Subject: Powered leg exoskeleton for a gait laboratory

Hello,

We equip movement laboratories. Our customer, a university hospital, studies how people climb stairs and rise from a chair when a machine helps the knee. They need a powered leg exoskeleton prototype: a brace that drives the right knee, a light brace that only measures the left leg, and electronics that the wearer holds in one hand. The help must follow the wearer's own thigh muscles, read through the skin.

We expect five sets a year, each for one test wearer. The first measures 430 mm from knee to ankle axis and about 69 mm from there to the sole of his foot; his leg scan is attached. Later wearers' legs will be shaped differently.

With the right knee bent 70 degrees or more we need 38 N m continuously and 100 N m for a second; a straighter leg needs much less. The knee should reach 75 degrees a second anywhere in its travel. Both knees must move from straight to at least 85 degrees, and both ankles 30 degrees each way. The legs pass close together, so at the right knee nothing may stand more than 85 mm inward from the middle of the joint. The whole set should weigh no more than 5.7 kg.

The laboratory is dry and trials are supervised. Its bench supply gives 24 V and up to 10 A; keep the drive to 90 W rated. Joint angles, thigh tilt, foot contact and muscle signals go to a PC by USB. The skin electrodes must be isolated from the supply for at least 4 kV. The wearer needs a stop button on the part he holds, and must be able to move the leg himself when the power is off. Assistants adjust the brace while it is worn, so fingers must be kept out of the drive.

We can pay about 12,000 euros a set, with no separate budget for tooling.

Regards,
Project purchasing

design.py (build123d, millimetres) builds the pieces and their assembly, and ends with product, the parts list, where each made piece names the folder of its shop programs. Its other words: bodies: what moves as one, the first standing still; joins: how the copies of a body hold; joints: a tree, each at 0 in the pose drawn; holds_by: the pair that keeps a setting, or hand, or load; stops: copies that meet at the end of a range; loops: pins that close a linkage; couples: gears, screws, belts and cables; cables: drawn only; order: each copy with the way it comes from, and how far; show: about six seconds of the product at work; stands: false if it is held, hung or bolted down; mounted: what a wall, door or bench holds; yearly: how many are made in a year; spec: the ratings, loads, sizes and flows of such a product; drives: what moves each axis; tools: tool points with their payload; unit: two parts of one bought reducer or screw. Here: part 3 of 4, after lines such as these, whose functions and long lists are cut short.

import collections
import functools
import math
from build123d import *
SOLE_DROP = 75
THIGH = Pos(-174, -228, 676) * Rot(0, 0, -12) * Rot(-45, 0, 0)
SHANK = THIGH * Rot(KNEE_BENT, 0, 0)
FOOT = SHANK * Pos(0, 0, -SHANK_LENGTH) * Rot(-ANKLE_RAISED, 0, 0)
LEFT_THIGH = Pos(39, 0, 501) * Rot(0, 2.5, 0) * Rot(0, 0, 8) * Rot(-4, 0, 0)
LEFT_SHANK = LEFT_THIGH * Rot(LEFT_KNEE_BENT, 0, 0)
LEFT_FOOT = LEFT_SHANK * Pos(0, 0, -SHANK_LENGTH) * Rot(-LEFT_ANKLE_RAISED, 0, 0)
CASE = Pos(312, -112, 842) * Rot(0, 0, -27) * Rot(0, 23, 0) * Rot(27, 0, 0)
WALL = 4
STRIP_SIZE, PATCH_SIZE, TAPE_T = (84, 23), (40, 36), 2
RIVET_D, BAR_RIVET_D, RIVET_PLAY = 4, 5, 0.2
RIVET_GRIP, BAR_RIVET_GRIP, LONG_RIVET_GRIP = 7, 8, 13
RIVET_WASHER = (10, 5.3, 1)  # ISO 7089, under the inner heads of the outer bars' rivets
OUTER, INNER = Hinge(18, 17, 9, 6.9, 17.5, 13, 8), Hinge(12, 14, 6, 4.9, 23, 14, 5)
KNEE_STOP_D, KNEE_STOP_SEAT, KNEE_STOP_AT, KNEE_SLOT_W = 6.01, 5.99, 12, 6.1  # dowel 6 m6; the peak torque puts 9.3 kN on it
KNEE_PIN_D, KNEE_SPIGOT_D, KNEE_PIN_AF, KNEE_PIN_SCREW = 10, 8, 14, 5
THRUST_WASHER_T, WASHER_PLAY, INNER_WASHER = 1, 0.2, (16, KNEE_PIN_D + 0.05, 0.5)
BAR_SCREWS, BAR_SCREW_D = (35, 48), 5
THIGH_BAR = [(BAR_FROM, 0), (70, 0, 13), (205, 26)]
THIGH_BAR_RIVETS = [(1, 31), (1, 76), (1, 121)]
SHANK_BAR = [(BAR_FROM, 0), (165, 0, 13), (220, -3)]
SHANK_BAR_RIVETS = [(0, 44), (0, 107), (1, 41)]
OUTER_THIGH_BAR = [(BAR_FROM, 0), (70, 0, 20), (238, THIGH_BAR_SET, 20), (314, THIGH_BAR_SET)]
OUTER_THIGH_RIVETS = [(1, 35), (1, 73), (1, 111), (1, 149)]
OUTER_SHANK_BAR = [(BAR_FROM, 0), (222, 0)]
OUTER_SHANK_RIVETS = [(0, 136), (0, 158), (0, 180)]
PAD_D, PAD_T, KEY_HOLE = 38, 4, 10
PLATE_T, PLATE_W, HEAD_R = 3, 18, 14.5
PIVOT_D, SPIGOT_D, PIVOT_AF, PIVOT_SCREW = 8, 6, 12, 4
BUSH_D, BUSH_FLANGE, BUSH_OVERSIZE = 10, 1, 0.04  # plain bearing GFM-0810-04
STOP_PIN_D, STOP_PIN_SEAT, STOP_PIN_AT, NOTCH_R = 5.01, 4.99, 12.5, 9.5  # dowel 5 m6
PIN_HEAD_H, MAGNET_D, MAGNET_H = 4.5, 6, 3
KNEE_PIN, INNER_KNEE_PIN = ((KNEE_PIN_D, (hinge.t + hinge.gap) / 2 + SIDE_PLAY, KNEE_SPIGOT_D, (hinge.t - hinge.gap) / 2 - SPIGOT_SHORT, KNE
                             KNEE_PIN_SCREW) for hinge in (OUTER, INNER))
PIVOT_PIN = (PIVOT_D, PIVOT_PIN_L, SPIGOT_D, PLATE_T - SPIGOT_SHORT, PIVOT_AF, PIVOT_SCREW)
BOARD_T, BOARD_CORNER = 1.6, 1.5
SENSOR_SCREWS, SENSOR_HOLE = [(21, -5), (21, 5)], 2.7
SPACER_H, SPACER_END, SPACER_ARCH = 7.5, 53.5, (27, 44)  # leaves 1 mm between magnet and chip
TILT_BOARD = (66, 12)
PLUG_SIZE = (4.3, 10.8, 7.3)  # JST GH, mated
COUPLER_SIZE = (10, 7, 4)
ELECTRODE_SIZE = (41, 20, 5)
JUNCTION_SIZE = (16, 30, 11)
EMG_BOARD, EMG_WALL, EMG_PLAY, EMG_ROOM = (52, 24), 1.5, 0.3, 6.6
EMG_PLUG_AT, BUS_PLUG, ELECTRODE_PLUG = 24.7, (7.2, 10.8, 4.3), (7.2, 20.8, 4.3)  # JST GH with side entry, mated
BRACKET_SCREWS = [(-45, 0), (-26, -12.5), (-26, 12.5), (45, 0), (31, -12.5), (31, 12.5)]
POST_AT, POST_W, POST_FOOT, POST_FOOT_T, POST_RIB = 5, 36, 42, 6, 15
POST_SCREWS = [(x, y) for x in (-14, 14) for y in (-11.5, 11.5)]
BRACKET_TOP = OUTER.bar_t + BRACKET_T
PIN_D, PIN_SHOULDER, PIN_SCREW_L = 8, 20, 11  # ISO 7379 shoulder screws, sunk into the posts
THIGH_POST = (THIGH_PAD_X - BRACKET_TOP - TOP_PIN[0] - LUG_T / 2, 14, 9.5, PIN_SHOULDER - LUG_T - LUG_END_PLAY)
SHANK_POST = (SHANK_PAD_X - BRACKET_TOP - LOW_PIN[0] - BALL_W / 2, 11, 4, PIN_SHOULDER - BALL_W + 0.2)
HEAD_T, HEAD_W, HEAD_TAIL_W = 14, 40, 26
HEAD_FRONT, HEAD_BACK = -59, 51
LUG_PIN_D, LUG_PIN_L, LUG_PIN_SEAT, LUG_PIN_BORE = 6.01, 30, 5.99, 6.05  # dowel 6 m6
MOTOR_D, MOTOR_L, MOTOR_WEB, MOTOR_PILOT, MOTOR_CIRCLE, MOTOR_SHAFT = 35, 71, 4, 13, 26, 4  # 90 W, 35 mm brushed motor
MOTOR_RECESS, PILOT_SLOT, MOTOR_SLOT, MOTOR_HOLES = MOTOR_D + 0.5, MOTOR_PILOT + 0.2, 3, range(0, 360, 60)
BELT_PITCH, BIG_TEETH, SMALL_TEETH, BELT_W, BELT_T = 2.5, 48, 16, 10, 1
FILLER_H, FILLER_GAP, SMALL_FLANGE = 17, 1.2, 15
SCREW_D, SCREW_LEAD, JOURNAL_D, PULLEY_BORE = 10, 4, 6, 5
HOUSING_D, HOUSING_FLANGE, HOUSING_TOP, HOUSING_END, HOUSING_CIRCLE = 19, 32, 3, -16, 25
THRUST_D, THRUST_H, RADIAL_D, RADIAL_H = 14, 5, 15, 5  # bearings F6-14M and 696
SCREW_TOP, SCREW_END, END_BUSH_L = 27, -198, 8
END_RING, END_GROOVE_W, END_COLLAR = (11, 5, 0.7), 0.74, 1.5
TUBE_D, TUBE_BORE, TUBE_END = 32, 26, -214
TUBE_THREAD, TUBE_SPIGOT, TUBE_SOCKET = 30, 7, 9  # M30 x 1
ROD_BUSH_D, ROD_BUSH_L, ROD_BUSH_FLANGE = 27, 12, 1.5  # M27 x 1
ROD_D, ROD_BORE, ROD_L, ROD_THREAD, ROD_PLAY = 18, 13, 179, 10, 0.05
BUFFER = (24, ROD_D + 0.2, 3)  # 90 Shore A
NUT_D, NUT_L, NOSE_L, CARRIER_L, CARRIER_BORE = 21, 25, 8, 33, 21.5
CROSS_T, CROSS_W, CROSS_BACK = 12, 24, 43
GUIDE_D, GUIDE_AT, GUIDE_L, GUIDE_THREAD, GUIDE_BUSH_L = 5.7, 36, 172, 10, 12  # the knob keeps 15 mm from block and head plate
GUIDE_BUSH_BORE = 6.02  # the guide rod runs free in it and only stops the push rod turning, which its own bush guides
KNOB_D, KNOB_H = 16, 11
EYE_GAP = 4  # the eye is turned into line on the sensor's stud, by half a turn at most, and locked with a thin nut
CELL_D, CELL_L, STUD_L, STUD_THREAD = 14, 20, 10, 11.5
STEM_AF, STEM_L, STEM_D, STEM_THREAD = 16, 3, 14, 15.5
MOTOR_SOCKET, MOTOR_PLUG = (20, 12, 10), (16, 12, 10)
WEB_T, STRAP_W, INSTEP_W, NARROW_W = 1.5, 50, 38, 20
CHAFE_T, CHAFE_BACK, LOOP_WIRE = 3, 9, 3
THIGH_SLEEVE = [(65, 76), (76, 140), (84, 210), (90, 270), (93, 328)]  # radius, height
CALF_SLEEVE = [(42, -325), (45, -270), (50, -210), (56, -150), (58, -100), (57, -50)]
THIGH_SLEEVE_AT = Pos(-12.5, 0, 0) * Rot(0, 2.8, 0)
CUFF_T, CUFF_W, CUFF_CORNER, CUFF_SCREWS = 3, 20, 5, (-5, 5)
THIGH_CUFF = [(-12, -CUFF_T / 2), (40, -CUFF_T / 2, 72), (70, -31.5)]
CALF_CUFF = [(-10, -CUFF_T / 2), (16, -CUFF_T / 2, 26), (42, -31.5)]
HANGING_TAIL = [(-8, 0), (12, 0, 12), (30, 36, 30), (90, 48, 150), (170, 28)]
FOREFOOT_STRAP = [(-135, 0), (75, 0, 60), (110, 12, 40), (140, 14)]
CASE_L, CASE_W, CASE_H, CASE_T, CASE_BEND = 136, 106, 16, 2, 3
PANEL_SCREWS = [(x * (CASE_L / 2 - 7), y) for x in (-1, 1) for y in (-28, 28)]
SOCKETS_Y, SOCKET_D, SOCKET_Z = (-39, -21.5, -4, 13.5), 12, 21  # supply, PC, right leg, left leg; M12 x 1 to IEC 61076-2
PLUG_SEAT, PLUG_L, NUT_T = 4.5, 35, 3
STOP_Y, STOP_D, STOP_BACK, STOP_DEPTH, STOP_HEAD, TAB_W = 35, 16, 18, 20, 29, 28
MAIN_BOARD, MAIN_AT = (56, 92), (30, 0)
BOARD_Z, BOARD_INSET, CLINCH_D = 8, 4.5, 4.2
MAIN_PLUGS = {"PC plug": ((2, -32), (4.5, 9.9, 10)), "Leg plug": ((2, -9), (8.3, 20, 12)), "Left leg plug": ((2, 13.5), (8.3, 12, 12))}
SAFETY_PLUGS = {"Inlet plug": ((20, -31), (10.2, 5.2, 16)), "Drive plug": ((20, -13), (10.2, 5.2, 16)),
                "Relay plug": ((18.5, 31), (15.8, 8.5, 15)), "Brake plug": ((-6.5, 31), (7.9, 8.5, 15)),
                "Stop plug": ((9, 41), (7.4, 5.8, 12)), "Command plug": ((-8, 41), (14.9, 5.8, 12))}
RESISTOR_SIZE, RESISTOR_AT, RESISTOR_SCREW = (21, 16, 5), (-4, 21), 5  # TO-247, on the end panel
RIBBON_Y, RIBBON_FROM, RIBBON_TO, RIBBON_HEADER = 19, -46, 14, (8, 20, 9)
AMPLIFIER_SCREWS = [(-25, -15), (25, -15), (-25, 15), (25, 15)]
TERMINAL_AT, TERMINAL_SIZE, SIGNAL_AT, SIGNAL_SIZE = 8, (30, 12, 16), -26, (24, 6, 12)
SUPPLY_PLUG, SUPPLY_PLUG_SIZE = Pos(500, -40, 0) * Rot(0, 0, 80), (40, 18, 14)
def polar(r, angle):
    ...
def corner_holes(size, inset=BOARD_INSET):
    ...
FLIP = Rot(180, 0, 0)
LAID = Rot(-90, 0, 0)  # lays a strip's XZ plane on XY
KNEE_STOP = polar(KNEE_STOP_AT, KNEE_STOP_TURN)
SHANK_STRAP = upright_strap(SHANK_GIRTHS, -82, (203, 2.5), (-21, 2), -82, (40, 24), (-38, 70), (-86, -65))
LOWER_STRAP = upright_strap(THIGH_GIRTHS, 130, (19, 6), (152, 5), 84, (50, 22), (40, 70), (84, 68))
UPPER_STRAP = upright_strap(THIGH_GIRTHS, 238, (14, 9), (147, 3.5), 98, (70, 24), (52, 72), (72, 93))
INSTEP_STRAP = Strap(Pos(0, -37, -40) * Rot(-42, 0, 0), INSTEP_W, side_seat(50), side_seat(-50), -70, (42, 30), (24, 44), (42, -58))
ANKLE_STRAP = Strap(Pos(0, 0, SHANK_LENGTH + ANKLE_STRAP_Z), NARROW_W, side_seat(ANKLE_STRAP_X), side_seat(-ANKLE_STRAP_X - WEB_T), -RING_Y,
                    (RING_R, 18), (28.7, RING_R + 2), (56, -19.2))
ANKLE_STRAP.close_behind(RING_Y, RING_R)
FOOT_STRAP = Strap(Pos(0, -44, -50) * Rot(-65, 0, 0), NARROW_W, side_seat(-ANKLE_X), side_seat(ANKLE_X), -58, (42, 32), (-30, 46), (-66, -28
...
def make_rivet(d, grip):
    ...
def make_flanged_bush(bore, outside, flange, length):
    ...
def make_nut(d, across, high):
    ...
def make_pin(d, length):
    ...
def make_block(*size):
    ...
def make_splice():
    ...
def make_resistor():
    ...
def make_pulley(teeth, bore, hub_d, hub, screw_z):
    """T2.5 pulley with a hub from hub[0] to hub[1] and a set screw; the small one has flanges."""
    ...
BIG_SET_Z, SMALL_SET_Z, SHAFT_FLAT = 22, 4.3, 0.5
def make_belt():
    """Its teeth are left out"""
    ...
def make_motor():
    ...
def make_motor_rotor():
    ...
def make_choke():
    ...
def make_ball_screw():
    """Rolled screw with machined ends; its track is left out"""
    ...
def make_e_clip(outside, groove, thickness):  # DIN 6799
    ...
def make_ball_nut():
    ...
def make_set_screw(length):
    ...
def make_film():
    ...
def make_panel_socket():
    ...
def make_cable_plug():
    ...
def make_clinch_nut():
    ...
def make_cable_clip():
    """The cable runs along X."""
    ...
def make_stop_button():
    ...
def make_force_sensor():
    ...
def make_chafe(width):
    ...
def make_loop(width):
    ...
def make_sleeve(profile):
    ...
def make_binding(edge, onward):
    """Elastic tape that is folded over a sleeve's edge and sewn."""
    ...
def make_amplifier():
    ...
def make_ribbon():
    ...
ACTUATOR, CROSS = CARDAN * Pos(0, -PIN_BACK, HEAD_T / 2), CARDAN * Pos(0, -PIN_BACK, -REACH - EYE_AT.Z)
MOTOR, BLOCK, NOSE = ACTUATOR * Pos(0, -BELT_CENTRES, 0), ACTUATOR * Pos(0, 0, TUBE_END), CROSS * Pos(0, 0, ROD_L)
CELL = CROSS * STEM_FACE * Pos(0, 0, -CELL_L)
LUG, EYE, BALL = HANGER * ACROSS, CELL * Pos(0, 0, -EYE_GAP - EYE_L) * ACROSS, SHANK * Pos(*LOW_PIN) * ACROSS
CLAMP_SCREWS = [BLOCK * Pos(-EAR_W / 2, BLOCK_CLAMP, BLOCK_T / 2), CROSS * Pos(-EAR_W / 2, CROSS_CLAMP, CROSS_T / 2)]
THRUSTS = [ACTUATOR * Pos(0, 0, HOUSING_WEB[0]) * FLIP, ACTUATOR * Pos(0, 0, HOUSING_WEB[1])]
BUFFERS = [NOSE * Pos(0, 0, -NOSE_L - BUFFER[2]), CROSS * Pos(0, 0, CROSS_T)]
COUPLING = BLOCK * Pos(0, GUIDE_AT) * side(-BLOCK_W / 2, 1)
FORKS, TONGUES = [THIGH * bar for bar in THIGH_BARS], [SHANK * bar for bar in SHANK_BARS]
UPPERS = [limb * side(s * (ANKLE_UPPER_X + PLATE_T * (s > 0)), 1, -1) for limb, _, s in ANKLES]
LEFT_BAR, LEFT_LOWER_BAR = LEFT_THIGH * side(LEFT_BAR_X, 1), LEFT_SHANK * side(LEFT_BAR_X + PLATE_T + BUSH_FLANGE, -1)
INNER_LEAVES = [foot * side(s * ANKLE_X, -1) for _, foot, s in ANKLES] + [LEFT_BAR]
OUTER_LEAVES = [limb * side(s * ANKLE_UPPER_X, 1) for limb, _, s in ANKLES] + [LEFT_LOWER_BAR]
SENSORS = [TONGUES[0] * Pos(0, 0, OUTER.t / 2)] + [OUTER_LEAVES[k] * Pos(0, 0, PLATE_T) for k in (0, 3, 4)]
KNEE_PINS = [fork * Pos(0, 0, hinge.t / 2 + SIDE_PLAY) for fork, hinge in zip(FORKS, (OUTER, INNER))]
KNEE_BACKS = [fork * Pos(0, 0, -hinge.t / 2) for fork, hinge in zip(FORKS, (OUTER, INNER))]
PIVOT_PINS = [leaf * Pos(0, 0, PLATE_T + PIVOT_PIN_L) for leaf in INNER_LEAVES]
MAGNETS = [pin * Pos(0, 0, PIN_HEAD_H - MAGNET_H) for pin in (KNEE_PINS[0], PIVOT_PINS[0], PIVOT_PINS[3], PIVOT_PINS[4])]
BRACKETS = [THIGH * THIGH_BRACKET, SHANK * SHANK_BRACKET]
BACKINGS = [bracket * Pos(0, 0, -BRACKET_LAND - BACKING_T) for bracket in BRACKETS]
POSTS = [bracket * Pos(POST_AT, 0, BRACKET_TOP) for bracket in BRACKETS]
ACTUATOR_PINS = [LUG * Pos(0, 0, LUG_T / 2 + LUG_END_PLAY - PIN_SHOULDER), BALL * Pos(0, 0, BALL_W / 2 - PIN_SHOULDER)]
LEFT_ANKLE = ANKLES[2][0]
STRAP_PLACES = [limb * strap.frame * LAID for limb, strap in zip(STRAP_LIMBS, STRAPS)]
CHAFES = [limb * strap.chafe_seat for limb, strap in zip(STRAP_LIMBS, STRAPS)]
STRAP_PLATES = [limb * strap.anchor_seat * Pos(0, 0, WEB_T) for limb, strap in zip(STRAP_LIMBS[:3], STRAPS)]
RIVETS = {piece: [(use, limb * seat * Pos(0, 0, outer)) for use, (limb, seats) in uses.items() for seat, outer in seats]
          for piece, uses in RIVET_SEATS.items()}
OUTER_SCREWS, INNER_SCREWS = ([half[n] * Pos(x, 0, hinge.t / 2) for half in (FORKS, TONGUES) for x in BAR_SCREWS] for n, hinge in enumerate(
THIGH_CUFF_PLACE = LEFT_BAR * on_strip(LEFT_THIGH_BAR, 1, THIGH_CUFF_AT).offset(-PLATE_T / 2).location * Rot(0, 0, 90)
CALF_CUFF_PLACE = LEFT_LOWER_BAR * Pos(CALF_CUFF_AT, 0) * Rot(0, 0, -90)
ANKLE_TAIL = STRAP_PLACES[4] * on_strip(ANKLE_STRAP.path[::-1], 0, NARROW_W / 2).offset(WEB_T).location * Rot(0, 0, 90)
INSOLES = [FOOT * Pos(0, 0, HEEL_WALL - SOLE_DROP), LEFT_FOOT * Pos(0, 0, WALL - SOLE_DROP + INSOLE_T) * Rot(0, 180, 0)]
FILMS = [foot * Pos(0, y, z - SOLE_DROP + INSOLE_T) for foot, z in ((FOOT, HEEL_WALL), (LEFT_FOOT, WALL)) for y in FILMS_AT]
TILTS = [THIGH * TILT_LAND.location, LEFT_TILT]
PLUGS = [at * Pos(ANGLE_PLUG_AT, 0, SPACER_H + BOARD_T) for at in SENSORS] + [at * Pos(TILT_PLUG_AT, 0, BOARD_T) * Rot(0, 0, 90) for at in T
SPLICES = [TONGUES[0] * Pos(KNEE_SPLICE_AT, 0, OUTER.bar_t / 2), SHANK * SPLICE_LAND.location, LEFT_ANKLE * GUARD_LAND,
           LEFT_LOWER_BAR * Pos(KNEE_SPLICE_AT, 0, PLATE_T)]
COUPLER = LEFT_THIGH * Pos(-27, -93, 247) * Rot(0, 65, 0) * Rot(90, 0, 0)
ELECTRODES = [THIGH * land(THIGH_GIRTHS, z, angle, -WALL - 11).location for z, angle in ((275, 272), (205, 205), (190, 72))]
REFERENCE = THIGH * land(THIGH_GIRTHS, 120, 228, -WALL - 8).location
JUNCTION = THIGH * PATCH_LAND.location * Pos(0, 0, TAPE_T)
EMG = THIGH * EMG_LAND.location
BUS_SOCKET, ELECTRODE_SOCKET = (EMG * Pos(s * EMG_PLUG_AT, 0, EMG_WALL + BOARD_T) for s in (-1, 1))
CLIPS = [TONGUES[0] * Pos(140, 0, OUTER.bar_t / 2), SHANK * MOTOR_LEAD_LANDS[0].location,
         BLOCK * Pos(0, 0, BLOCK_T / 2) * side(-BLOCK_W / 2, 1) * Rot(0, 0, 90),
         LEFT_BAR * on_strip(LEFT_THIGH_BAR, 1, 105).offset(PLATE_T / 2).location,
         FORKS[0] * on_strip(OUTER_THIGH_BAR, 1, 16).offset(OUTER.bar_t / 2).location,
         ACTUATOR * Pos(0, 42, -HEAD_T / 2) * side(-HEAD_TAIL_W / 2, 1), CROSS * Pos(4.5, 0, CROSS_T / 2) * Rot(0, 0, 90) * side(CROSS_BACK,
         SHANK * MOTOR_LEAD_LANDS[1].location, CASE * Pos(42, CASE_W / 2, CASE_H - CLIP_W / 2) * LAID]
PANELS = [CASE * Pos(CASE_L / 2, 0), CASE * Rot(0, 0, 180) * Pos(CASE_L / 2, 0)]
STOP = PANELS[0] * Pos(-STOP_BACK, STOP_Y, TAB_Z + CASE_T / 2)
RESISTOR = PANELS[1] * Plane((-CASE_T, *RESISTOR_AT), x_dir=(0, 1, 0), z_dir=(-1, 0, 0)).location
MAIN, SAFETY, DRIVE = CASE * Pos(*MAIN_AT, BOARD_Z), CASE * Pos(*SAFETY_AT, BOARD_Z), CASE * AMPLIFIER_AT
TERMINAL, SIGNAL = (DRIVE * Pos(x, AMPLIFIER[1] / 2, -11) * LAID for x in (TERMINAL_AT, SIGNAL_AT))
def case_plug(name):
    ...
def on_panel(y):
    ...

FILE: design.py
if __name__ == "__main__":
    pivot_pin, knee_washer, inner_washer = make_joint_pin(*PIVOT_PIN), make_knee_washer(), make_ring(*INNER_WASHER)
    ankle_upper, ankle_lower, guard, insole = make_ankle_upper(), make_ankle_lower(), make_ankle_guard(), make_insole()
    bracket_plate, backing_plate, bracket_pad, knee_pad = make_bracket_plate(), make_backing_plate(), make_bracket_pad(), make_knee_pad()
    angle_board, tilt_board, spacer, clip, splice = make_angle_board(), make_board(TILT_BOARD), make_sensor_spacer(), make_cable_clip(), make_splice()
    chafe, loop, narrow_chafe, narrow_loop = make_chafe(STRAP_W), make_loop(STRAP_W), make_chafe(NARROW_W), make_loop(NARROW_W)
    bearing_spacer, buffer = make_ring(*BEARING_SPACER), make_ring(*BUFFER)
    rivet, bar_rivet, long_rivet = make_rivet(RIVET_D, RIVET_GRIP), make_rivet(BAR_RIVET_D, BAR_RIVET_GRIP), make_rivet(BAR_RIVET_D, LONG_RIVET_GRIP)
    rivet_washer, strap_plate, shoulder_screw, clinch_nut = make_ring(*RIVET_WASHER), make_strap_plate(), make_shoulder_screw(), make_clinch_nut()
    pivot_bush = make_flanged_bush(PIVOT_D + 0.02, BUSH_D, 15, PLATE_T + BUSH_FLANGE)
    thrust_seat, thrust_washer = make_ring(THRUST_D, JOURNAL_D + 0.2, THRUST_H - 1.5), make_ring(THRUST_D - 0.2, JOURNAL_D, 1.5)
    stop_pin, magnet, film, electrode = make_pin(STOP_PIN_D, 8), make_pin(MAGNET_D, MAGNET_H), make_film(), make_block(*ELECTRODE_SIZE)
    standoff, plug = make_ring(CLINCH_D, 3, BOARD_Z), make_block(*PLUG_SIZE)
    socket, socket_nut, cable_plug = make_panel_socket(), make_nut(SOCKET_D, 14, NUT_T), make_cable_plug()

    assembly = Compound(children=[
        THIGH * make_thigh_shell(),  # Thigh shell-1
        SHANK * make_shank_shell(),  # Shank shell-1
        FOOT * make_foot_shell(),  # Foot shell-1
        FORKS[0] * make_side_bar(OUTER, OUTER_THIGH_BAR, OUTER_THIGH_RIVETS, THIGH_PADDLE),  # Outer thigh bar-1
        FORKS[1] * make_side_bar(INNER, THIGH_BAR, THIGH_BAR_RIVETS),  # Thigh bar-1
        TONGUES[0] * make_side_bar(OUTER, OUTER_SHANK_BAR, OUTER_SHANK_RIVETS, SHANK_PADDLE),  # Outer shank bar-1
        TONGUES[1] * make_side_bar(INNER, SHANK_BAR, SHANK_BAR_RIVETS),  # Shank bar-1
        FORKS[0] * make_knee_fork(OUTER),  # Knee fork-1
        FORKS[1] * make_knee_fork(INNER),  # Inner knee fork-1
        TONGUES[0] * make_knee_tongue(OUTER),  # Knee tongue-1
        TONGUES[1] * make_knee_tongue(INNER),  # Inner knee tongue-1
        KNEE_PINS[0] * make_joint_pin(*KNEE_PIN),  # Knee pin-1
        KNEE_PINS[1] * make_joint_pin(*INNER_KNEE_PIN),  # Inner knee pin-1

        TONGUES[0] * Pos(0, 0, -OUTER.tongue_t / 2) * make_knee_bush(OUTER),  # Knee bush-1
        TONGUES[1] * Pos(0, 0, -INNER.tongue_t / 2) * make_knee_bush(INNER),  # Inner knee bush-1
        *[FORKS[0] * Pos(0, 0, z) * knee_washer for z in (OUTER.gap / 2 - THRUST_WASHER_T, -OUTER.gap / 2)],  # Knee washer
        *[FORKS[1] * Pos(0, 0, z) * inner_washer for z in (INNER.gap / 2 - INNER_WASHER[2], -INNER.gap / 2)],  # Inner knee washer
        KNEE_BACKS[0] * Pos(KNEE_STOP) * make_pin(KNEE_STOP_D, OUTER.t),  # Knee stop pin-1
        *[at * FLIP * make_screw("button", KNEE_PIN_SCREW, 8) for at in KNEE_BACKS],  # Knee pin screw
        *[at * FLIP * make_screw("button", PIVOT_SCREW, 6) for at in INNER_LEAVES],  # Pin screw
        *[at * make_screw("sunk", BAR_SCREW_D, 12) for at in OUTER_SCREWS],  # Long bar screw
        *[at * make_screw("sunk", BAR_SCREW_D, 8) for at in INNER_SCREWS],  # Bar screw
        *[at * Pos(0, 0, -PAD_T) * knee_pad for at in KNEE_BACKS],  # Knee pad
        *[at * ankle_upper for at in UPPERS],  # Upper ankle plate
        *[at * ankle_lower for at in INNER_LEAVES[:4]],  # Lower ankle plate
        *[at * pivot_pin for at in PIVOT_PINS],  # Pivot pin
        *[at * Pos(0, 0, -BUSH_FLANGE) * pivot_bush for at in OUTER_LEAVES],  # Pivot bush
        *[at * Pos(STOP_PIN_AT, 0) * stop_pin for at in INNER_LEAVES],  # Stop pin
        *[at * rivet for _, at in RIVETS["Rivet"]],  # Rivet
        *[at * make_rivet(RIVET_D, RIVET_GRIP + CHAFE_T) for _, at in RIVETS["Chafe rivet"]],  # Chafe rivet
        *[at * bar_rivet for _, at in RIVETS["Bar rivet"]],  # Bar rivet
        *[at * long_rivet for _, at in RIVETS["Long bar rivet"]],  # Long bar rivet
        *[at * Pos(0, 0, -LONG_RIVET_GRIP) * rivet_washer for _, at in RIVETS["Long bar rivet"]],  # Rivet washer
        STRAP_PLACES[0] * make_strap(SHANK_STRAP),  # Shank strap-1
        STRAP_PLACES[1] * make_strap(LOWER_STRAP),  # Lower thigh strap-1
        STRAP_PLACES[2] * make_strap(UPPER_STRAP),  # Upper thigh strap-1
        STRAP_PLACES[3] * make_strap(INSTEP_STRAP),  # Instep strap-1
        *[at * strap_plate for at in STRAP_PLATES],  # Strap plate
        *[at * chafe for at in CHAFES[:3]],  # Chafe
        *[at * loop for at in CHAFES[:3]],  # Strap loop
        CHAFES[3] * make_chafe(INSTEP_W),  # Instep chafe-1
        CHAFES[3] * make_loop(INSTEP_W),  # Instep loop-1
        THIGH * STRIP_LAND.location * make_tape(STRIP_SIZE),  # Loop tape strip-1
        THIGH * PATCH_LAND.location * make_tape(PATCH_SIZE),  # Loop tape patch-1
        INSOLES[0] * insole,  # Right insole-1
        INSOLES[1] * insole,  # Left insole-1
        *[at * Pos(0, 0, OUTER.bar_t) * bracket_plate for at in BRACKETS],  # Bracket plate
        *[at * backing_plate for at in BACKINGS],  # Backing plate
        *[at * Pos(0, 0, -TAPE_T) * bracket_pad for at in BACKINGS],  # Bracket pad
        *[at * Pos(*hole, BRACKET_TOP) * make_screw("button", 4, 18) for at in BRACKETS for hole in BRACKET_SCREWS],  # Bracket screw
        POSTS[0] * make_post(*THIGH_POST),  # Thigh post-1
        POSTS[1] * make_post(*SHANK_POST),  # Shank post-1
        *[at * Pos(*hole, POST_FOOT_T) * make_screw("sunk", 5, 14) for at in POSTS for hole in POST_SCREWS],  # Post screw
        *[at * shoulder_screw for at in ACTUATOR_PINS],  # Actuator pin
        BALL * make_ball(),  # Eye ball-1
        EYE * make_ball_seat(),  # Eye ball seat-1

        ACTUATOR * make_head_plate(),  # Head plate-1
        LUG * make_head_lug(),  # Head lug-1
        ACTUATOR * Pos(0, HEAD_BACK - LUG_PIN_L, -HEAD_T / 2) * LAID * make_pin(LUG_PIN_D, LUG_PIN_L),  # Lug pin-1
        ACTUATOR * make_bearing_housing(),  # Bearing housing-1
        *[ACTUATOR * Pos(at.X, at.Y, HOUSING_TOP) * make_screw("cap", 3, 8) for at in HOUSING_SCREWS],  # Housing screw
        ACTUATOR * Pos(0, 0, HOUSING_END) * make_ring(8.9, JOURNAL_D, RADIAL_H),  # Screw bearing inner ring-1
        ACTUATOR * Pos(0, 0, HOUSING_END) * make_ring(RADIAL_D, 8.94, RADIAL_H),  # Screw bearing outer ring-1
        *[ACTUATOR * Pos(0, 0, z) * bearing_spacer for z in (HOUSING_END + RADIAL_H, HOUSING_TOP + NUT_T)],  # Bearing spacer
        *[at * thrust_seat for at in THRUSTS],  # Thrust bearing seat
        *[at * Pos(0, 0, THRUST_H - 1.5) * thrust_washer for at in THRUSTS],  # Thrust bearing washer
        ACTUATOR * Pos(0, 0, HOUSING_TOP) * make_nut(JOURNAL_D, 10, NUT_T),  # Lock nut-1
        ACTUATOR * make_ball_screw(),  # Ball screw-1
        ACTUATOR * Pos(0, 0, SCREW_END - END_BUSH_L) * make_ring(*END_BUSH),  # End bush-1
        ACTUATOR * Pos(0, 0, SCREW_END - END_BUSH_L - END_RING[2]) * make_e_clip(*END_RING),  # End ring-1
        ACTUATOR * make_pulley(BIG_TEETH, PULLEY_BORE, 24, (7, 25.5), BIG_SET_Z),  # Screw pulley-1
        ACTUATOR * Pos(SHAFT_FLAT - PULLEY_BORE / 2 - 8, 0, BIG_SET_Z) * Rot(0, -90, 0) * make_set_screw(8),  # Pulley set screw-1
        MOTOR * make_pulley(SMALL_TEETH, MOTOR_SHAFT, 9, (1, 19), SMALL_SET_Z),  # Motor pulley-1
        MOTOR * Pos(SHAFT_FLAT - MOTOR_SHAFT / 2 - 4, 0, SMALL_SET_Z) * Rot(0, -90, 0) * make_set_screw(4),  # Motor set screw-1
        ACTUATOR * make_belt(),  # Belt-1
        MOTOR * Pos(0, 0, -MOTOR_WEB) * make_motor(),  # Motor-1
        MOTOR * Pos(0, 0, -MOTOR_WEB) * make_motor_rotor(),  # Motor rotor-1
        *[ACTUATOR * Pos(at) * make_screw("cap", 2.5, 8) for at in MOTOR_SCREWS if at not in FILLER_SCREWS],  # Motor screw
        ACTUATOR * make_nip_guard(),  # Nip guard-1
        *[ACTUATOR * Pos(at.X, at.Y, FILLER_H) * make_screw("cap", 2.5, 25) for at in FILLER_SCREWS],  # Guard screw
        MOTOR * Pos(0, 0, -MOTOR_WEB - MOTOR_L - 13) * make_choke(),  # Motor choke-1
        ACTUATOR * make_tube(),  # Tube-1
        BLOCK * make_rod_bush(),  # Rod bush-1
        *[at * buffer for at in BUFFERS],  # Buffer
        COUPLING * Pos(MOTOR_SOCKET[0] / 2, 0) * make_block(*MOTOR_SOCKET),  # Motor socket-1
        COUPLING * Pos(-MOTOR_PLUG[0] / 2, 0) * make_block(*MOTOR_PLUG),  # Motor plug-1
        BLOCK * make_guide_block(),  # Guide block-1
        BLOCK * Pos(0, GUIDE_AT) * make_ring(BUSH_D + BUSH_OVERSIZE, GUIDE_BUSH_BORE, GUIDE_BUSH_L),  # Guide bush-1
        *[at * Rot(0, -90, 0) * make_screw("cap", 4, 20) for at in CLAMP_SCREWS],  # Clamp screw
        NOSE * make_ball_nut(),  # Ball nut-1
        NOSE * Pos(0, 0, -NOSE_L) * make_carrier(),  # Nut carrier-1
        CROSS * make_push_rod(),  # Push rod-1
        CROSS * make_crosspiece(),  # Crosspiece-1
        CROSS * Pos(0, GUIDE_AT, CROSS_T) * make_guide_rod(),  # Guide rod-1
        CROSS * GUIDE_SCREW * make_screw("cap", 4, 16),  # Guide screw-1
        CROSS * Pos(0, GUIDE_AT, CROSS_T + GUIDE_L) * make_knob(),  # Guide knob-1
        CROSS * make_rod_stem(),  # Rod stem-1
        CELL * make_force_sensor(),  # Force sensor-1
        CELL * Pos(0, 0, -EYE_GAP) * make_nut(6, 10, NUT_T),  # Eye nut-1
        EYE * make_rod_eye(),  # Rod eye-1

        LEFT_THIGH * THIGH_SLEEVE_AT * make_sleeve(THIGH_SLEEVE),  # Thigh sleeve-1
        LEFT_THIGH * THIGH_SLEEVE_AT * make_binding(*THIGH_SLEEVE[:-3:-1]),  # Top binding-1
        LEFT_THIGH * THIGH_SLEEVE_AT * make_binding(*THIGH_SLEEVE[:2]),  # Knee binding-1
        LEFT_SHANK * make_sleeve(CALF_SLEEVE),  # Calf sleeve-1
        LEFT_SHANK * make_binding(*CALF_SLEEVE[:-3:-1]),  # Calf binding-1
        LEFT_BAR * make_left_thigh_bar(),  # Left thigh bar-1
        LEFT_LOWER_BAR * make_left_shank_bar(),  # Left shank bar-1
        THIGH_CUFF_PLACE * make_cuff(THIGH_CUFF),  # Thigh cuff-1
        CALF_CUFF_PLACE * make_cuff(CALF_CUFF),  # Calf cuff-1
        *[at * Pos(0, y, PLATE_T) * make_screw("button", 3, 6) for at in (THIGH_CUFF_PLACE, CALF_CUFF_PLACE) for y in CUFF_SCREWS],  # Cuff screw
        *[LEFT_ANKLE * Rot(0, 0, turn) * guard for turn in (180, 0)],  # Ankle guard
        LEFT_FOOT * make_stirrup(),  # Stirrup-1
        STRAP_PLACES[4] * make_strap(ANKLE_STRAP),  # Ankle strap-1
        ANKLE_TAIL * make_webbing(HANGING_TAIL, NARROW_W),  # Ankle strap tail-1
        STRAP_PLACES[5] * make_strap(FOOT_STRAP),  # Foot strap-1
        *[at * narrow_chafe for at in CHAFES[4:]],  # Narrow chafe
        *[at * narrow_loop for at in CHAFES[4:]],  # Narrow loop
        LEFT_FOOT * Pos(15, -140, WALL - SOLE_DROP - WEB_T / 2) * Rot(0, 0, 32) * make_webbing(FOREFOOT_STRAP, NARROW_W),  # Forefoot strap-1

        *[at * magnet for at in MAGNETS],  # Magnet
        *[at * spacer for at in SENSORS],  # Sensor spacer
        *[at * Pos(0, 0, SPACER_H) * angle_board for at in SENSORS],  # Angle board
        *[at * Pos(*hole, SPACER_H + BOARD_T) * make_screw("cap", 2.5, 12) for at in SENSORS for hole in SENSOR_SCREWS],  # Sensor screw
        *[at * tilt_board for at in TILTS],  # Tilt board
        *[at * plug for at in PLUGS],  # Lead plug
        *[at * film for at in FILMS],  # Foot contact sensor
        *[at * electrode for at in ELECTRODES],  # Electrode
        REFERENCE * make_pin(22, 3),  # Reference electrode-1
        EMG * make_emg_housing(),  # EMG housing-1
        EMG * Pos(0, 0, EMG_WALL) * make_board(EMG_BOARD),  # EMG board-1
        BUS_SOCKET * make_block(*BUS_PLUG),  # Bus plug-1
        ELECTRODE_SOCKET * make_block(*ELECTRODE_PLUG),  # Electrode plug-1
        JUNCTION * make_block(*JUNCTION_SIZE),  # Loom junction-1
        *[at * splice for at in SPLICES],  # Loom splice
        COUPLER * make_block(*COUPLER_SIZE),  # Lead coupler-1
        *[at * clip for at in CLIPS],  # Cable clip

        CASE * make_tray(),  # Case tray-1
        PANELS[0] * make_panel(SOCKET_HOLES, tab=True),  # Socket panel-1
        PANELS[1] * make_panel(RESISTOR_HOLES),  # End panel-1
        RESISTOR * make_resistor(),  # Brake resistor-1
        RESISTOR * Pos(RESISTOR_SCREW, 0, -CASE_T) * FLIP * make_screw("button", 3, 10),  # Resistor screw-1
        RESISTOR * Pos(RESISTOR_SCREW, 0, RESISTOR_SIZE[2]) * make_nut(3, 5.5, 2.4),  # Resistor nut-1
        *[CASE * Pos(*at, 2 * CASE_T) * clinch_nut for at in PANEL_SCREWS],  # Clinch nut
        *[CASE * Pos(at) * FLIP * make_screw("button", 3, 6) for at in PANEL_SCREWS],  # Panel screw
        *[CASE * Pos(at) * standoff for at in STANDOFFS],  # Standoff
        MAIN * make_board(MAIN_BOARD, corner_holes(MAIN_BOARD)),  # Controller board-1
        SAFETY * make_safety_board(),  # Safety board-1
        *[CASE * Pos(at.X, at.Y, BOARD_Z + BOARD_T) * make_screw("button", 3, 6) for at in STANDOFFS],  # Board screw
        CASE * Pos(0, RIBBON_Y, BOARD_Z + BOARD_T) * make_ribbon(),  # Ribbon cable-1
        case_plug("PC plug"),  # PC plug-1
        case_plug("Leg plug"),  # Leg plug-1
        case_plug("Left leg plug"),  # Left leg plug-1
        case_plug("Inlet plug"),  # Inlet plug-1
        case_plug("Drive plug"),  # Drive plug-1
        case_plug("Relay plug"),  # Relay plug-1
        case_plug("Brake plug"),  # Brake plug-1
        case_plug("Stop plug"),  # Stop plug-1
        case_plug("Command plug"),  # Command plug-1
        on_panel(SOCKETS_Y[0]) * socket,  # Supply socket-1
        on_panel(SOCKETS_Y[1]) * socket,  # PC socket-1
        on_panel(SOCKETS_Y[2]) * socket,  # Tether socket-1
        on_panel(SOCKETS_Y[3]) * socket,  # Left tether socket-1
        *[on_panel(y) * socket_nut for y in SOCKETS_Y],  # Socket nut
        on_panel(SOCKETS_Y[0]) * Pos(0, 0, PLUG_SEAT) * cable_plug,  # Power plug-1
        on_panel(SOCKETS_Y[2]) * Pos(0, 0, PLUG_SEAT) * cable_plug,  # Tether plug-1
        on_panel(SOCKETS_Y[3]) * Pos(0, 0, PLUG_SEAT) * cable_plug,  # Left tether plug-1
        SUPPLY_PLUG * make_block(*SUPPLY_PLUG_SIZE),  # Supply plug-1
        STOP * make_stop_button(),  # Stop button-1
        STOP * Pos(0, 0, -CASE_T - NUT_T) * make_nut(STOP_D, 19, NUT_T),  # Button nut-1
        DRIVE * make_amplifier(),  # Amplifier-1
        TERMINAL * make_block(*TERMINAL_SIZE),  # Amplifier terminal-1
        SIGNAL * make_block(*SIGNAL_SIZE),  # Amplifier plug-1
        *[CASE * Pos(at.X, at.Y, CASE_T) * make_screw("button", 3, 6) for at in AMPLIFIER_HOLES],  # Amplifier screw
    ])


# ================================================================ the product
def spot(frame, *xyz):
    return [round(v, 3) for v in (frame * Pos(*xyz)).position]


def way(frame, *xyz):
    return [round(v, 5) for v in (frame * Pos(*xyz)).position - frame.position]


def named(piece, *numbers):
    return [f"{piece}-{n}" for n in numbers]


def one(*pieces):
    return [f"{piece}-1" for piece in pieces]


def rivet_places(*uses):
    return [(f"{piece}-{n}", at) for piece, places in RIVETS.items() for n, (use, at) in enumerate(places, 1) if use in uses]


def rivets(*uses):
    return [name for name, _ in rivet_places(*uses)]


def put(copies, frame=None, *moves):
    """A step of assembly; moves are the way out of its place, in that frame."""
    step = {"put": [copies] if isinstance(copies, str) else copies}
    if len(moves) == 1:
        length = Vector(moves[0]).length
        return step | {"from": [v / length for v in way(frame, *moves[0])], "travel": length}
    return step | ({"path": [way(frame, *move) for move in moves]} if moves else {})


def group(name, *steps):
    return {"group": name, "steps": list(steps)}


def threaded(*copies):
    return [{"put": [copy], "in_place": "threaded"} for copy in copies]


def set_rivets(use, *which):
    return [put(name, at, (0, 0, 20)) for k, (name, at) in enumerate(rivet_places(use)) if not which or k in which]


def set_with_washers(use, *way_out):
    return [step for name, at in rivet_places(use)
            for step in (put(name.replace("Long bar rivet", "Rivet washer"), at, (0, 0, -30), *way_out), put(name, at, (0, 0, 20)))]


def thread(male, d, pitch, start, end):
    start, end = ([0, 0, p] if isinstance(p, (int, float)) else list(p) for p in (start, end))
    return {"male": male, "d": d, "pitch": pitch, "from": start, "to": end}


def made(material, finish, **more):
    return {"material": material, "finish": finish} | more


def bought(name, finish=None, grams=None, **more):
    return {"bought": name} | ({"finish": finish} if finish else {}) | ({"grams": grams} if grams else {}) | more


def cable(d, finish, *points):
    """points: (body, frame, place) and, at the ends, the way the cable runs there."""
    return {"d": d, "finish": finish, "through": [[body, spot(frame, *at), *(way(frame, *w) for w in runs)] for body, frame, at, *runs in points]}


STEEL, FREE_STEEL, ALLOY, TURNED_ALLOY, SHEET_ALLOY = "stainless steel 304", "stainless steel 303", "aluminium 7075-T6", "aluminium 6061-T6", "aluminium 5052-H32"
TOUGH_STEEL, BRONZE = "alloy steel 42CrMo4", "phosphor bronze"  # the steel is bought quenched and tempered
SHELL, BLUE, WHITE_WEB, BLACK_WEB, NAVY, PALE = "#aeb4b9 plastic", "#5b8fd0 plastic", "#f0f0ee fabric", "#141416 fabric", "#2c2c62 fabric", "#dde6f0 fabric"
UP, DOWN, OUT, IN = (0, 0, 1), (0, 0, -1), (0, 0, 30), (0, 0, -30)
MOTOR_NAME = "brushed DC motor 24 V 90 W, 35 x 71, 0.1 N m, 7000 rpm"
BALL_SCREW_NAME = "ball screw 10 x 4 with M18 x 1 nose nut and machined ends"
BALL_NAME, COUPLING_NAME = "spherical plain bearing GE 8 C, 8 x 16 x 8", "latching two-pole power connector with cable clamps, 20 A"
AMPLIFIER_NAME = ("PWM servo amplifier 22 to 90 V in current mode, limits set by resistors to 9.5 A for 1 s and 3.4 A continuous, "
                  "with enable input, current monitor, plug-in terminal block and signal plug")

PIECES = {
    "Thigh shell": made("PA12", SHELL), "Shank shell": made("PA12", SHELL), "Foot shell": made("PA12", SHELL),
    **{name: made(TOUGH_STEEL, "nickel") for name in ("Knee fork", "Knee tongue", "Inner knee fork", "Inner knee tongue", "Upper ankle plate",
                                                      "Lower ankle plate", "Thigh bar", "Shank bar", "Outer thigh bar", "Outer shank bar")},
    **{name: made(FREE_STEEL, "stainless steel") for name in ("Knee pin", "Inner knee pin", "Pivot pin")},
    "Knee pin screw": bought("ISO7380 M5x8", "stainless steel"), "Pin screw": bought("ISO7380 M4x6", "stainless steel"),
    **{name: made(BRONZE, "bronze") for name in ("Knee bush", "Inner knee bush", "Knee washer")},
    "Inner knee washer": bought("DIN 988 shim ring 10 x 16 x 0.5", "steel"), "Knee stop pin": bought("DIN 6325 hardened dowel pin 6 m6 x 18", "steel", 4),
    "Bar screw": bought("ISO10642 M5x8", "stainless steel"), "Long bar screw": bought("ISO10642 M5x12", "stainless steel"),
    "Knee pad": made("foam", "black foam"),
    "Pivot bush": bought("flanged polymer plain bearing GFM-0810-04", "dark grey plastic", 0.3, material="PA6"),
    "Stop pin": bought("DIN 6325 hardened dowel pin 5 m6 x 8", "steel", 1.2), "Rivet": bought("RIVET 4x7"), "Chafe rivet": bought("RIVET 4x10"),
    "Bar rivet": bought("RIVET 5x8"), "Long bar rivet": bought("RIVET 5x13"), "Rivet washer": bought("ISO7089 M5"),
    **{name: made("fabric", WHITE_WEB) for name in ("Shank strap", "Lower thigh strap", "Upper thigh strap", "Instep strap")},
    "Chafe": bought("orthotic chafe with steel loop, 50 mm", "white plastic", 4, material="PA6"),
    "Strap loop": bought("orthotic chafe with steel loop, 50 mm", "stainless steel", 7),
    "Instep chafe": bought("orthotic chafe with steel loop, 38 mm", "white plastic", 3, material="PA6"),
    "Instep loop": bought("orthotic chafe with steel loop, 38 mm", "stainless steel", 6),
    "Narrow chafe": bought("orthotic chafe with steel loop, 20 mm", "black plastic", 1.5, material="PA6"),
    "Narrow loop": bought("orthotic chafe with steel loop, 20 mm", "stainless steel", 4), "Strap plate": made(STEEL, "stainless steel"),
    "Loop tape strip": made("fabric", BLACK_WEB), "Loop tape patch": made("fabric", BLACK_WEB),
    "Right insole": made("foam", "#3a3844 foam", folder="insole"), "Left insole": made("foam", "#5b8fd0 foam", folder="insole"),
    "Bracket plate": made(STEEL, "stainless steel"), "Backing plate": made(STEEL, "stainless steel"), "Bracket pad": made("foam", "light grey foam"),
    "Bracket screw": bought("ISO7380 M4x18", "stainless steel"), "Post screw": bought("ISO10642 M5x14", "stainless steel"),
    "Thigh post": made(ALLOY, "#9c8a6e aluminium"), "Shank post": made(ALLOY, "#9c8a6e aluminium"),
    "Actuator pin": bought("ISO 7379 shoulder screw 8 x 20, M6", "steel", 15, threads=[thread(True, 6, 1, 0, -PIN_SCREW_L)]),
    "Eye ball": bought(BALL_NAME, "steel", 4), "Eye ball seat": bought(BALL_NAME, "steel", 3),
    "Head plate": made(ALLOY, "aluminium", threads=[thread(False, TUBE_THREAD, 1, -HEAD_T, TUBE_SPIGOT + 0.4 - HEAD_T)]),
    "Head lug": made(BRONZE, "bronze"), "Lug pin": bought("DIN 6325 hardened dowel pin 6 m6 x 30", "steel", 6.6),
    "Bearing housing": made(ALLOY, "aluminium"), "Housing screw": bought("ISO4762 M3x8", "blackened steel"),
    "Screw bearing inner ring": bought("BEARING 696"), "Screw bearing outer ring": bought("BEARING 696"),
    "Bearing spacer": made(FREE_STEEL, "stainless steel"),
    "Thrust bearing seat": bought("thrust ball bearing F6-14M", "steel", 2.5),
    "Thrust bearing washer": bought("thrust ball bearing F6-14M", "steel", 1.5),
    "Lock nut": bought("ISO4035 M6"), "Eye nut": bought("ISO4035 M6"), "End ring": bought("DIN6799 5"),
    "Ball screw": bought(BALL_SCREW_NAME, "steel", 104, threads=[thread(True, JOURNAL_D, 1, 6.5, 1)]),
    "Ball nut": bought(BALL_SCREW_NAME, "steel", 50, threads=[thread(True, ROD_D, 1, 0, NOSE_L)]),
    "End bush": made(BRONZE, "bronze"), "Nip guard": made("PA12", "black plastic"), "Guard screw": bought("ISO4762 M2.5x25"),
    "Screw pulley": bought("timing pulley T2.5, 48 teeth, bore 5", "aluminium", 40,
                           threads=[thread(False, 3, 0.5, (-12, 0, BIG_SET_Z), (-PULLEY_BORE / 2, 0, BIG_SET_Z))]),
    "Motor pulley": bought("timing pulley T2.5, 16 teeth, flanged, bore 4", "aluminium", 5,
                           threads=[thread(False, 3, 0.5, (-6.5, 0, SMALL_SET_Z), (-MOTOR_SHAFT / 2, 0, SMALL_SET_Z))]),

    "Pulley set screw": bought("ISO4026 M3x8"), "Motor set screw": bought("ISO4026 M3x4"),
    "Belt": bought("polyurethane timing belt 10 T2.5-160", "#c8a03c rubber", 2.5, material="TPU"),
    "Motor": bought(MOTOR_NAME, "black paint", 240,
                    threads=[thread(False, 2.5, 0.45, (*tuple(polar(MOTOR_CIRCLE / 2, a))[:2], 0), (*tuple(polar(MOTOR_CIRCLE / 2, a))[:2], -5.5))
                             for a in MOTOR_HOLES]),
    "Motor rotor": bought(MOTOR_NAME, "steel", 100), "Motor screw": bought("ISO4762 M2.5x8"),
    "Motor choke": bought("toroidal motor choke 150 uH 10 A", "copper", 35),
    "Motor socket": bought(COUPLING_NAME, "#14505a plastic", 5, material="PA6"), "Motor plug": bought(COUPLING_NAME, "#14505a plastic", 4, material="PA6"),
    "Tube": made(TURNED_ALLOY, "aluminium", threads=[thread(True, TUBE_THREAD, 1, TUBE_SPIGOT - HEAD_T, 1.5 - HEAD_T),
                                                     thread(False, ROD_BUSH_D, 1, TUBE_END, TUBE_END + ROD_BUSH_L + 2)]),
    "Rod bush": made(BRONZE, "bronze", threads=[thread(True, ROD_BUSH_D, 1, ROD_BUSH_L, 1.5)]), "Buffer": made("rubber NBR", "black rubber"),
    "Guide block": made(ALLOY, "aluminium"),
    "Guide bush": bought("sintered bronze bush 6 x 10 x 12", "bronze", 4, material="sintered bronze"), "Clamp screw": bought("ISO4762 M4x20"),
    "Nut carrier": made(BRONZE, "bronze", threads=[thread(False, ROD_D, 1, 0, 2 * NOSE_L)]),
    "Push rod": made(STEEL, "stainless steel",
                     threads=[thread(True, ROD_D, 1, ROD_L, ROD_L - ROD_THREAD), thread(False, STEM_D, 1, 0, STEM_THREAD + 1)]),
    "Crosspiece": made(ALLOY, "aluminium"), "Guide screw": bought("ISO4762 M4x16"),
    "Guide rod": made("stainless steel 420", "stainless steel", threads=[thread(True, 5, 0.8, GUIDE_L + GUIDE_THREAD, GUIDE_L + 1.2)]),
    "Guide knob": made(TURNED_ALLOY, "aluminium", threads=[thread(False, 5, 0.8, 0, KNOB_H)]),
    "Rod stem": made(FREE_STEEL, "stainless steel", threads=[thread(True, STEM_D, 1, STEM_THREAD, 1.5)]),
    "Force sensor": bought("in-line tension and compression load cell 2 kN, 350 ohm, 2 mV/V, M6 x 10 studs", "stainless steel", 25,
                           threads=[thread(True, 6, 1, -STUD_L, 0), thread(True, 6, 1, CELL_L + STUD_L, CELL_L)]),
    "Rod eye": made(FREE_STEEL, "stainless steel"),
    "Thigh sleeve": bought("neoprene thigh sleeve with bound edges, size L", NAVY, 110, material="fabric"),
    "Top binding": bought("neoprene thigh sleeve with bound edges, size L", PALE, 6, material="fabric"),
    "Knee binding": bought("neoprene thigh sleeve with bound edges, size L", PALE, 4, material="fabric"),
    "Calf sleeve": bought("neoprene calf sleeve with bound edge, size L", NAVY, 80, material="fabric"),
    "Calf binding": bought("neoprene calf sleeve with bound edge, size L", PALE, 4, material="fabric"),
    **{name: made(TOUGH_STEEL, "nickel") for name in ("Left thigh bar", "Left shank bar", "Thigh cuff", "Calf cuff")},
    "Cuff screw": bought("ISO7380 M3x6", "stainless steel"), "Ankle guard": made("PA12", BLUE), "Stirrup": made("PA12", BLUE),
    **{name: made("fabric", BLACK_WEB) for name in ("Ankle strap", "Ankle strap tail", "Foot strap", "Forefoot strap")},
    "Magnet": bought("MAGNET 6x3"),  # magnetised across its diameter; the joint pins are not magnetic
    "Cable clip": bought("self-adhesive tie mount 12 x 12 with its cable tie", "black plastic", 0.6, material="PA6"),
    "Sensor spacer": made("PA12", "black plastic"), "Angle board": made("FR4", "green"), "Sensor screw": bought("ISO4762 M2.5x12", "stainless steel"),
    "Tilt board": made("FR4", "#9a7648 plastic"),
    "Lead plug": bought("latching 1.25 mm header JST GH with its plug, 6 poles", "white plastic", 0.5, material="PA6"),
    "Foot contact sensor": bought("force-sensing film, 18 mm", "black plastic", 0.3, material="PET"),
    "Electrode": bought("differential EMG electrode, gain 1000, 20 to 450 Hz, for a split supply of 5 V", "dark grey plastic", 6, material="PC"),
    "Reference electrode": bought("EMG reference electrode, 22 mm", "white plastic", 1, material="PC"),
    "EMG housing": made("PA12", SHELL), "EMG board": made("FR4", "green"),
    **{name: bought(f"latching 1.25 mm side-entry header JST GH with its plug, {poles} poles", "white plastic", grams, material="PA6")
       for name, poles, grams in (("Bus plug", 6, 0.5), ("Electrode plug", 14, 1))},
    "Loom junction": bought("25-way breakout block with keyed plugs", "light grey plastic", 14, material="PA6"),
    "Loom splice": bought("potted branch boot with cable clamps, for up to six leads", "#3c78c8 plastic", 6, material="PA6"),
    "Lead coupler": bought("keyed in-line connector, 6 poles", "white plastic", 0.5, material="PA6"),
    "Case tray": made(SHEET_ALLOY, "#c8202c paint"), "Socket panel": made(SHEET_ALLOY, "black paint"), "End panel": made(SHEET_ALLOY, "black paint"),
    "Panel screw": bought("ISO7380 M3x6"), "Clinch nut": bought("CLINCH M3"), "Standoff": bought("STANDOFF M3x8"),
    "Controller board": made("FR4", "green"), "Safety board": made("FR4", "green"), "Board screw": bought("ISO7380 M3x6"),
    "Ribbon cable": bought("10-way ribbon cable with keyed plugs and box headers", "light grey plastic", 9, material="PVC"),
    **{name: bought(f"M12 panel connector, {kind}", "nickel", 9, threads=[thread(True, SOCKET_D, 1, 12, -CASE_T)])
       for name, kind in (("Supply socket", "T-coded, 12 A"), ("PC socket", "D-coded, 4 poles"), ("Tether socket", "A-coded, 17 poles"),
                          ("Left tether socket", "A-coded, 12 poles"))},
    **{name: bought(f"M12 cable connector, {kind}", "nickel", 16, threads=[thread(False, SOCKET_D, 1, 0, 12 - PLUG_SEAT)])
       for name, kind in (("Power plug", "T-coded, 12 A"), ("Tether plug", "A-coded, 17 poles"), ("Left tether plug", "A-coded, 12 poles"))},
    "Socket nut": bought("panel nut M12 x 1", "nickel", 1.4, threads=[thread(False, SOCKET_D, 1, 0, NUT_T)]),
    "Supply plug": bought("keyed two-pole supply plug, 24 V 30 A", "red plastic", 12, material="PA6"),
    **{name: bought(f"keyed, shrouded header with its plug, {kind}", finish, grams, material="PA6") for name, kind, finish, grams in (
        ("PC plug", "JST PH, 4 poles", "white plastic", 0.5), ("Leg plug", "JST PUD, 18 poles", "white plastic", 1.8),
        ("Left leg plug", "JST PUD, 10 poles", "white plastic", 1.1), ("Command plug", "JST XH, 5 poles", "white plastic", 0.9),
        ("Stop plug", "JST XH, 2 poles", "white plastic", 0.5), ("Brake plug", "JST VH, 2 poles, 10 A", "white plastic", 1.2),
        ("Relay plug", "JST VH, 4 poles, 10 A", "white plastic", 2.2),
        ("Inlet plug", "XT30 with pins on the board, 15 A", "yellow plastic", 2), ("Drive plug", "XT30 with sockets on the board, 15 A", "yellow plastic", 2))},
    "Brake resistor": bought("thick-film power resistor 6.8 ohm 100 W, TO-247, insulated", "black plastic", 4, material="PC"),
    "Resistor screw": bought("ISO7380 M3x10"), "Resistor nut": bought("ISO4032 M3"),
    "Stop button": bought("latching emergency stop button, 16 mm, two normally closed contacts, 24 V 5 A each", "red plastic", 22, material="PC",
                          threads=[thread(True, STOP_D, 1, 0, -10)]),
    "Button nut": bought("panel nut M16 x 1", "black plastic", 1, material="PA6", threads=[thread(False, STOP_D, 1, 0, NUT_T)]),
    "Amplifier": bought(AMPLIFIER_NAME, "#cdbf94 plastic", 250, threads=[thread(False, 3, 0.5, (x, y, 0), (x, y, -8)) for x, y in AMPLIFIER_SCREWS]),
    "Amplifier terminal": bought(AMPLIFIER_NAME, "black plastic", 9, material="PA6"),
    "Amplifier plug": bought(AMPLIFIER_NAME, "yellow plastic", 2, material="PA6"),
    "Amplifier screw": bought("ISO7380 M3x6"),
}
for name, piece in PIECES.items():
    if "bought" not in piece:
        piece.setdefault("folder", name.lower().replace(" ", "_"))


def sensor_parts(*numbers):
    return [copy for n in numbers for copy in (f"Sensor spacer-{n}", f"Angle board-{n}", f"Lead plug-{n}", f"Loom splice-{n}",
                                               *named("Sensor screw", 2 * n - 1, 2 * n))]


def pairs(numbers, *pieces):
    return [copy for piece in pieces for copy in named(piece, *numbers)]


# Both thighs and the case stand still as one body, though the wearer moves each by itself; the belt, which runs, goes with its actuator
BODIES = {
    "thighs": one("Thigh shell"),
    "shank": one("Shank shell", "Shank strap", "Strap plate", "Chafe", "Strap loop", "Shank post", "Shank bar", "Outer shank bar", "Knee tongue",
                 "Inner knee tongue", "Knee bush", "Inner knee bush", "Eye ball")
    + rivets("shank bar", "outer shank bar", "shank ankle", "shank strap") + named("Rivet washer", 5, 6, 7) + sensor_parts(1, 2)
    + pairs((1, 2), "Upper ankle plate", "Pivot bush") + named("Cable clip", 1, 2, 8) + pairs((3, 4), "Bar screw", "Long bar screw")
    + named("Post screw", 5, 6, 7, 8)
    + pairs((2,), "Bracket plate", "Backing plate", "Bracket pad", "Actuator pin") + named("Bracket screw", *range(7, 13)),
    "foot": one("Foot shell", "Instep strap", "Instep chafe", "Instep loop", "Right insole") + rivets("foot ankle", "foot strap") + ["Magnet-2"]
    + pairs((1, 2), "Lower ankle plate", "Pivot pin", "Pin screw", "Stop pin", "Foot contact sensor"),
    "lug": one("Head lug"),
    "actuator": one("Head plate", "Lug pin", "Bearing housing", "Screw bearing outer ring", "Belt", "Motor", "Motor choke", "Tube", "Rod bush",
                    "Guide block", "Guide bush", "Clamp screw", "Nip guard", "Motor socket", "Motor plug")
    + pairs((1, 2), "Thrust bearing seat", "Guard screw") + pairs((1, 2, 3, 4), "Housing screw", "Motor screw") + named("Cable clip", 3, 6),
    "push rod": one("Ball nut", "Nut carrier", "Push rod", "Crosspiece", "Guide rod", "Guide knob", "Rod stem", "Force sensor", "Rod eye",
                    "Guide screw", "Eye nut", "Eye ball seat") + named("Buffer", 1, 2) + ["Clamp screw-2", "Cable clip-7"],
    "screw": one("Ball screw", "Screw bearing inner ring", "Lock nut", "End bush", "End ring", "Screw pulley", "Pulley set screw")
    + pairs((1, 2), "Thrust bearing washer", "Bearing spacer"),
    "rotor": one("Motor rotor", "Motor pulley", "Motor set screw"),
    "left shank": one("Calf sleeve", "Calf binding", "Left shank bar", "Calf cuff", "Ankle strap", "Ankle strap tail", "Narrow chafe", "Narrow loop")
    + rivets("guards", "guard strap") + sensor_parts(3, 4)
    + pairs((3, 4), "Cuff screw", "Upper ankle plate") + named("Pivot bush", 3, 4, 5) + named("Ankle guard", 1, 2),
    "left foot": one("Stirrup", "Foot strap", "Forefoot strap") + rivets("stirrup", "stirrup strap") + ["Left insole-1", "Magnet-3"]
    + pairs((2,), "Narrow chafe", "Narrow loop") + pairs((3, 4), "Lower ankle plate", "Pivot pin", "Pin screw", "Stop pin", "Foot contact sensor"),
}

LEAF_PAIRS = [(f"Upper ankle plate-{n}", f"Lower ankle plate-{n}") for n in (1, 2, 3, 4)] + [("Left shank bar-1", "Left thigh bar-1")]
HINGES = [one("Knee fork", "Knee tongue", "Knee bush", "Knee pin", "Outer thigh bar", "Outer shank bar"),
          one("Inner knee fork", "Inner knee tongue", "Inner knee bush", "Inner knee pin", "Thigh bar", "Shank bar")]
CLIP_BASES = one("Outer shank bar", "Shank shell", "Guide block", "Left thigh bar", "Outer thigh bar", "Head plate", "Crosspiece", "Shank shell",
                 "Case tray")
SPLICE_BASES = ["Outer shank bar-1", "Shank shell-1", "Ankle guard-2", "Left shank bar-1"]
# Every thread, but for those of the cable connectors, is also set with medium thread-locker
JOINS = [
    *[join for n, (fork, tongue, bush, _, upper, lower) in enumerate(HINGES, 1) for join in (
        [bush, tongue, "press"], [f"Knee pad-{n}", fork, "glue"], [upper, fork, "glue"], [lower, tongue, "glue"])],
    ["Knee stop pin-1", "Knee fork-1", "press"],
    # The polymer bushes are also trapped by their flanges.
    *[[f"Pivot bush-{n}", outer, "press"] for n, (outer, _) in enumerate(LEAF_PAIRS, 1)],
    *[[f"Stop pin-{n}", inner, "press"] for n, (_, inner) in enumerate(LEAF_PAIRS, 1)],
    *[[f"Magnet-{n}", pin, "glue"] for n, pin in enumerate(["Knee pin-1", *named("Pivot pin", 1, 4, 5)], 1)],
    *[[f"Foot contact sensor-{n}", "Right insole-1" if n < 3 else "Left insole-1", "glue"] for n in (1, 2, 3, 4)],
    *[[f"Bracket pad-{n}", f"Backing plate-{n}", "glue"] for n in (1, 2)],
    *[[f"Cable clip-{n}", base, "glue"] for n, base in enumerate(CLIP_BASES, 1)],
    *[[f"Loom splice-{n}", base, "glue"] for n, base in enumerate(SPLICE_BASES, 1)],
    *[[copy, "Thigh shell-1", "glue"] for copy in one("Loop tape strip", "Loop tape patch", "Tilt board", "EMG housing")],
    ["EMG board-1", "EMG housing-1", "glue"],
    ["Right insole-1", "Foot shell-1", "glue"], ["Left insole-1", "Stirrup-1", "glue"], ["Forefoot strap-1", "Left insole-1", "glue"],
    ["Ankle strap tail-1", "Ankle strap-1", "sew"], ["Ankle strap-1", "Calf sleeve-1", "tie"],
    ["Lug pin-1", "Head plate-1", "press"], ["Eye ball seat-1", "Rod eye-1", "press"], ["Guide bush-1", "Guide block-1", "press"],
    ["End bush-1", "Ball screw-1", "glue"], ["Screw bearing outer ring-1", "Bearing housing-1", "glue"],
    ["Buffer-1", "Nut carrier-1", "glue"], ["Buffer-2", "Crosspiece-1", "glue"], ["Motor socket-1", "Guide block-1", "glue"],
    ["Guide block-1", "Tube-1", "clamp"], ["Crosspiece-1", "Push rod-1", "clamp"], ["Crosspiece-1", "Guide rod-1", "clamp"],
    ["Motor choke-1", "Motor-1", "glue"],  # an epoxy that bears the motor's heat
    *[[copy, "Case tray-1", "press"] for copy in named("Standoff", *range(1, 9))],
    *[[f"Clinch nut-{n}", panel, "press"] for n, panel in enumerate(one("End panel", "End panel", "Socket panel", "Socket panel"), 1)],
    # Only the headers are soldered; the plugs, drawn in one with them, pull off
    *[[f"Lead plug-{n}", board, "solder"] for n, board in enumerate(named("Angle board", 1, 2, 3, 4) + named("Tilt board", 1, 2), 1)],
    *[[copy, "EMG board-1", "solder"] for copy in one("Bus plug", "Electrode plug")],
    *[[copy, board, "solder"] for board, plugs in (("Controller board-1", MAIN_PLUGS), ("Safety board-1", SAFETY_PLUGS))
      for copy in one("Ribbon cable", *plugs)],
    # These four carry glued-on hook tape, cling to the loop tape or to the sleeves' plush, and peel off
    ["Loom junction-1", "Loop tape patch-1", "glue"], ["Tilt board-2", "Thigh sleeve-1", "glue"],
    ["Thigh cuff-1", "Thigh sleeve-1", "glue"], ["Calf cuff-1", "Calf sleeve-1", "glue"],
]


def knee_hinge(n, washer, screw, *stop):
    at, lower_at, (fork, tongue, bush, pin, upper, lower) = FORKS[n - 1], TONGUES[n - 1], HINGES[n - 1]
    return [group(f"tongue {n}", put(tongue), put(bush, lower_at, IN)),
            group(f"knee hinge {n}", put(fork), put(f"@tongue {n}", at, (-50, 0, 0)), put(named(washer, 1, 2), THIGH, (0, -50, 0)),
                  put(pin, at, OUT), put(f"Knee pin screw-{n}", at, IN), *[put(copy, at, OUT) for copy in stop],
                  put(upper, at, (0, 0, -60)), put(lower, lower_at, IN), put(named(screw, 1, 2), at, OUT), put(named(screw, 3, 4), lower_at, OUT),
                  put(f"Knee pad-{n}", at, IN))]


def light_pivot(n):
    (outer, inner), at = LEAF_PAIRS[n - 1], INNER_LEAVES[n - 1]
    return [group(f"leaf {n}", put(outer), put(f"Pivot bush-{n}", at, IN)),
            group(f"pivot {n}", put(inner), put(f"Stop pin-{n}", at, OUT), put(f"@leaf {n}", at, OUT), put(f"Pivot pin-{n}", at, OUT),
                  put(f"Pin screw-{n}", at, IN))]


def bracket(n, post, *way_out):
    at = BRACKETS[n - 1]
    return [put(f"Backing plate-{n}", at, *way_out), put(f"Bracket plate-{n}", at, OUT),
            put(named("Bracket screw", *range(6 * n - 5, 6 * n + 1)), at, OUT),
            put(post, at, OUT), put(named("Post screw", *range(4 * n - 3, 4 * n + 1)), at, (0, 0, 50)), put(f"Bracket pad-{n}", at, *way_out)]


def sensor(n):
    at = SENSORS[n - 1]
    return [put(f"Magnet-{n}", at, OUT), put(f"Sensor spacer-{n}", at, OUT), put(f"@angle sensor {n}", at, OUT),
            put(named("Sensor screw", 2 * n - 1, 2 * n), at, OUT), put(f"Loom splice-{n}", SPLICES[n - 1], OUT)]


def clip_step(n):
    return put(f"Cable clip-{n}", CLIPS[n - 1], (0, 0, 20))


def strap_steps(k, use, strap, *chafe):
    plate = [put(f"Strap plate-{k + 1}", STRAP_PLATES[k], (0, 0, 6))] if k < len(STRAP_PLATES) else []
    return [put(list(chafe), CHAFES[k], OUT), *threaded(strap), *plate, *set_rivets(use)]


ORDER = [
    *knee_hinge(1, "Knee washer", "Long bar screw", "Knee stop pin-1"), *knee_hinge(2, "Inner knee washer", "Bar screw"),
    *[step for n in range(1, 6) for step in light_pivot(n)],
    *[group(f"angle sensor {n}", put(f"Angle board-{n}"), put(f"Lead plug-{n}", SENSORS[n - 1], OUT)) for n in (1, 2, 3, 4)],
    *[group(f"tilt sensor {n}", put(f"Tilt board-{n}"), put(f"Lead plug-{n + 4}", TILTS[n - 1], OUT)) for n in (1, 2)],
    group("EMG board", put("EMG board-1"), put(one("Bus plug", "Electrode plug"), EMG, OUT)),
    group("EMG unit", put("EMG housing-1"), put("@EMG board", EMG, (65, 0, 0))),
    group("foot shell", put("Foot shell-1"), put("Right insole-1", FOOT, (0, 0, 120)), put(named("Foot contact sensor", 1, 2), FOOT, (0, 0, 120))),

    group("force sensor", put("Force sensor-1"), put("Rod stem-1", CELL, OUT), put("Eye nut-1", CELL, IN)),
    # The eye's nut is locked last, with the actuator on both pins and the stem's slant to the front.
    group("eye", put("Rod eye-1"), put(one("Eye ball seat", "Eye ball"), EYE, OUT), put("@force sensor", CELL, OUT)),
    group("spindle", put(one("Ball screw", "Ball nut")), put("End bush-1", ACTUATOR, IN), put("End ring-1", ACTUATOR, (-15, 0, 0)),
          put(one("Screw bearing inner ring", "Screw bearing outer ring"), ACTUATOR, (0, 0, 60)),
          put("Bearing spacer-1", ACTUATOR, (0, 0, 60)), put(one("Thrust bearing seat", "Thrust bearing washer"), ACTUATOR, (0, 0, 60)),
          put("Nut carrier-1", ACTUATOR, (0, 0, -160)), put("Push rod-1", ACTUATOR, (0, 0, -160)), put("Buffer-1", ACTUATOR, (0, 0, -180))),
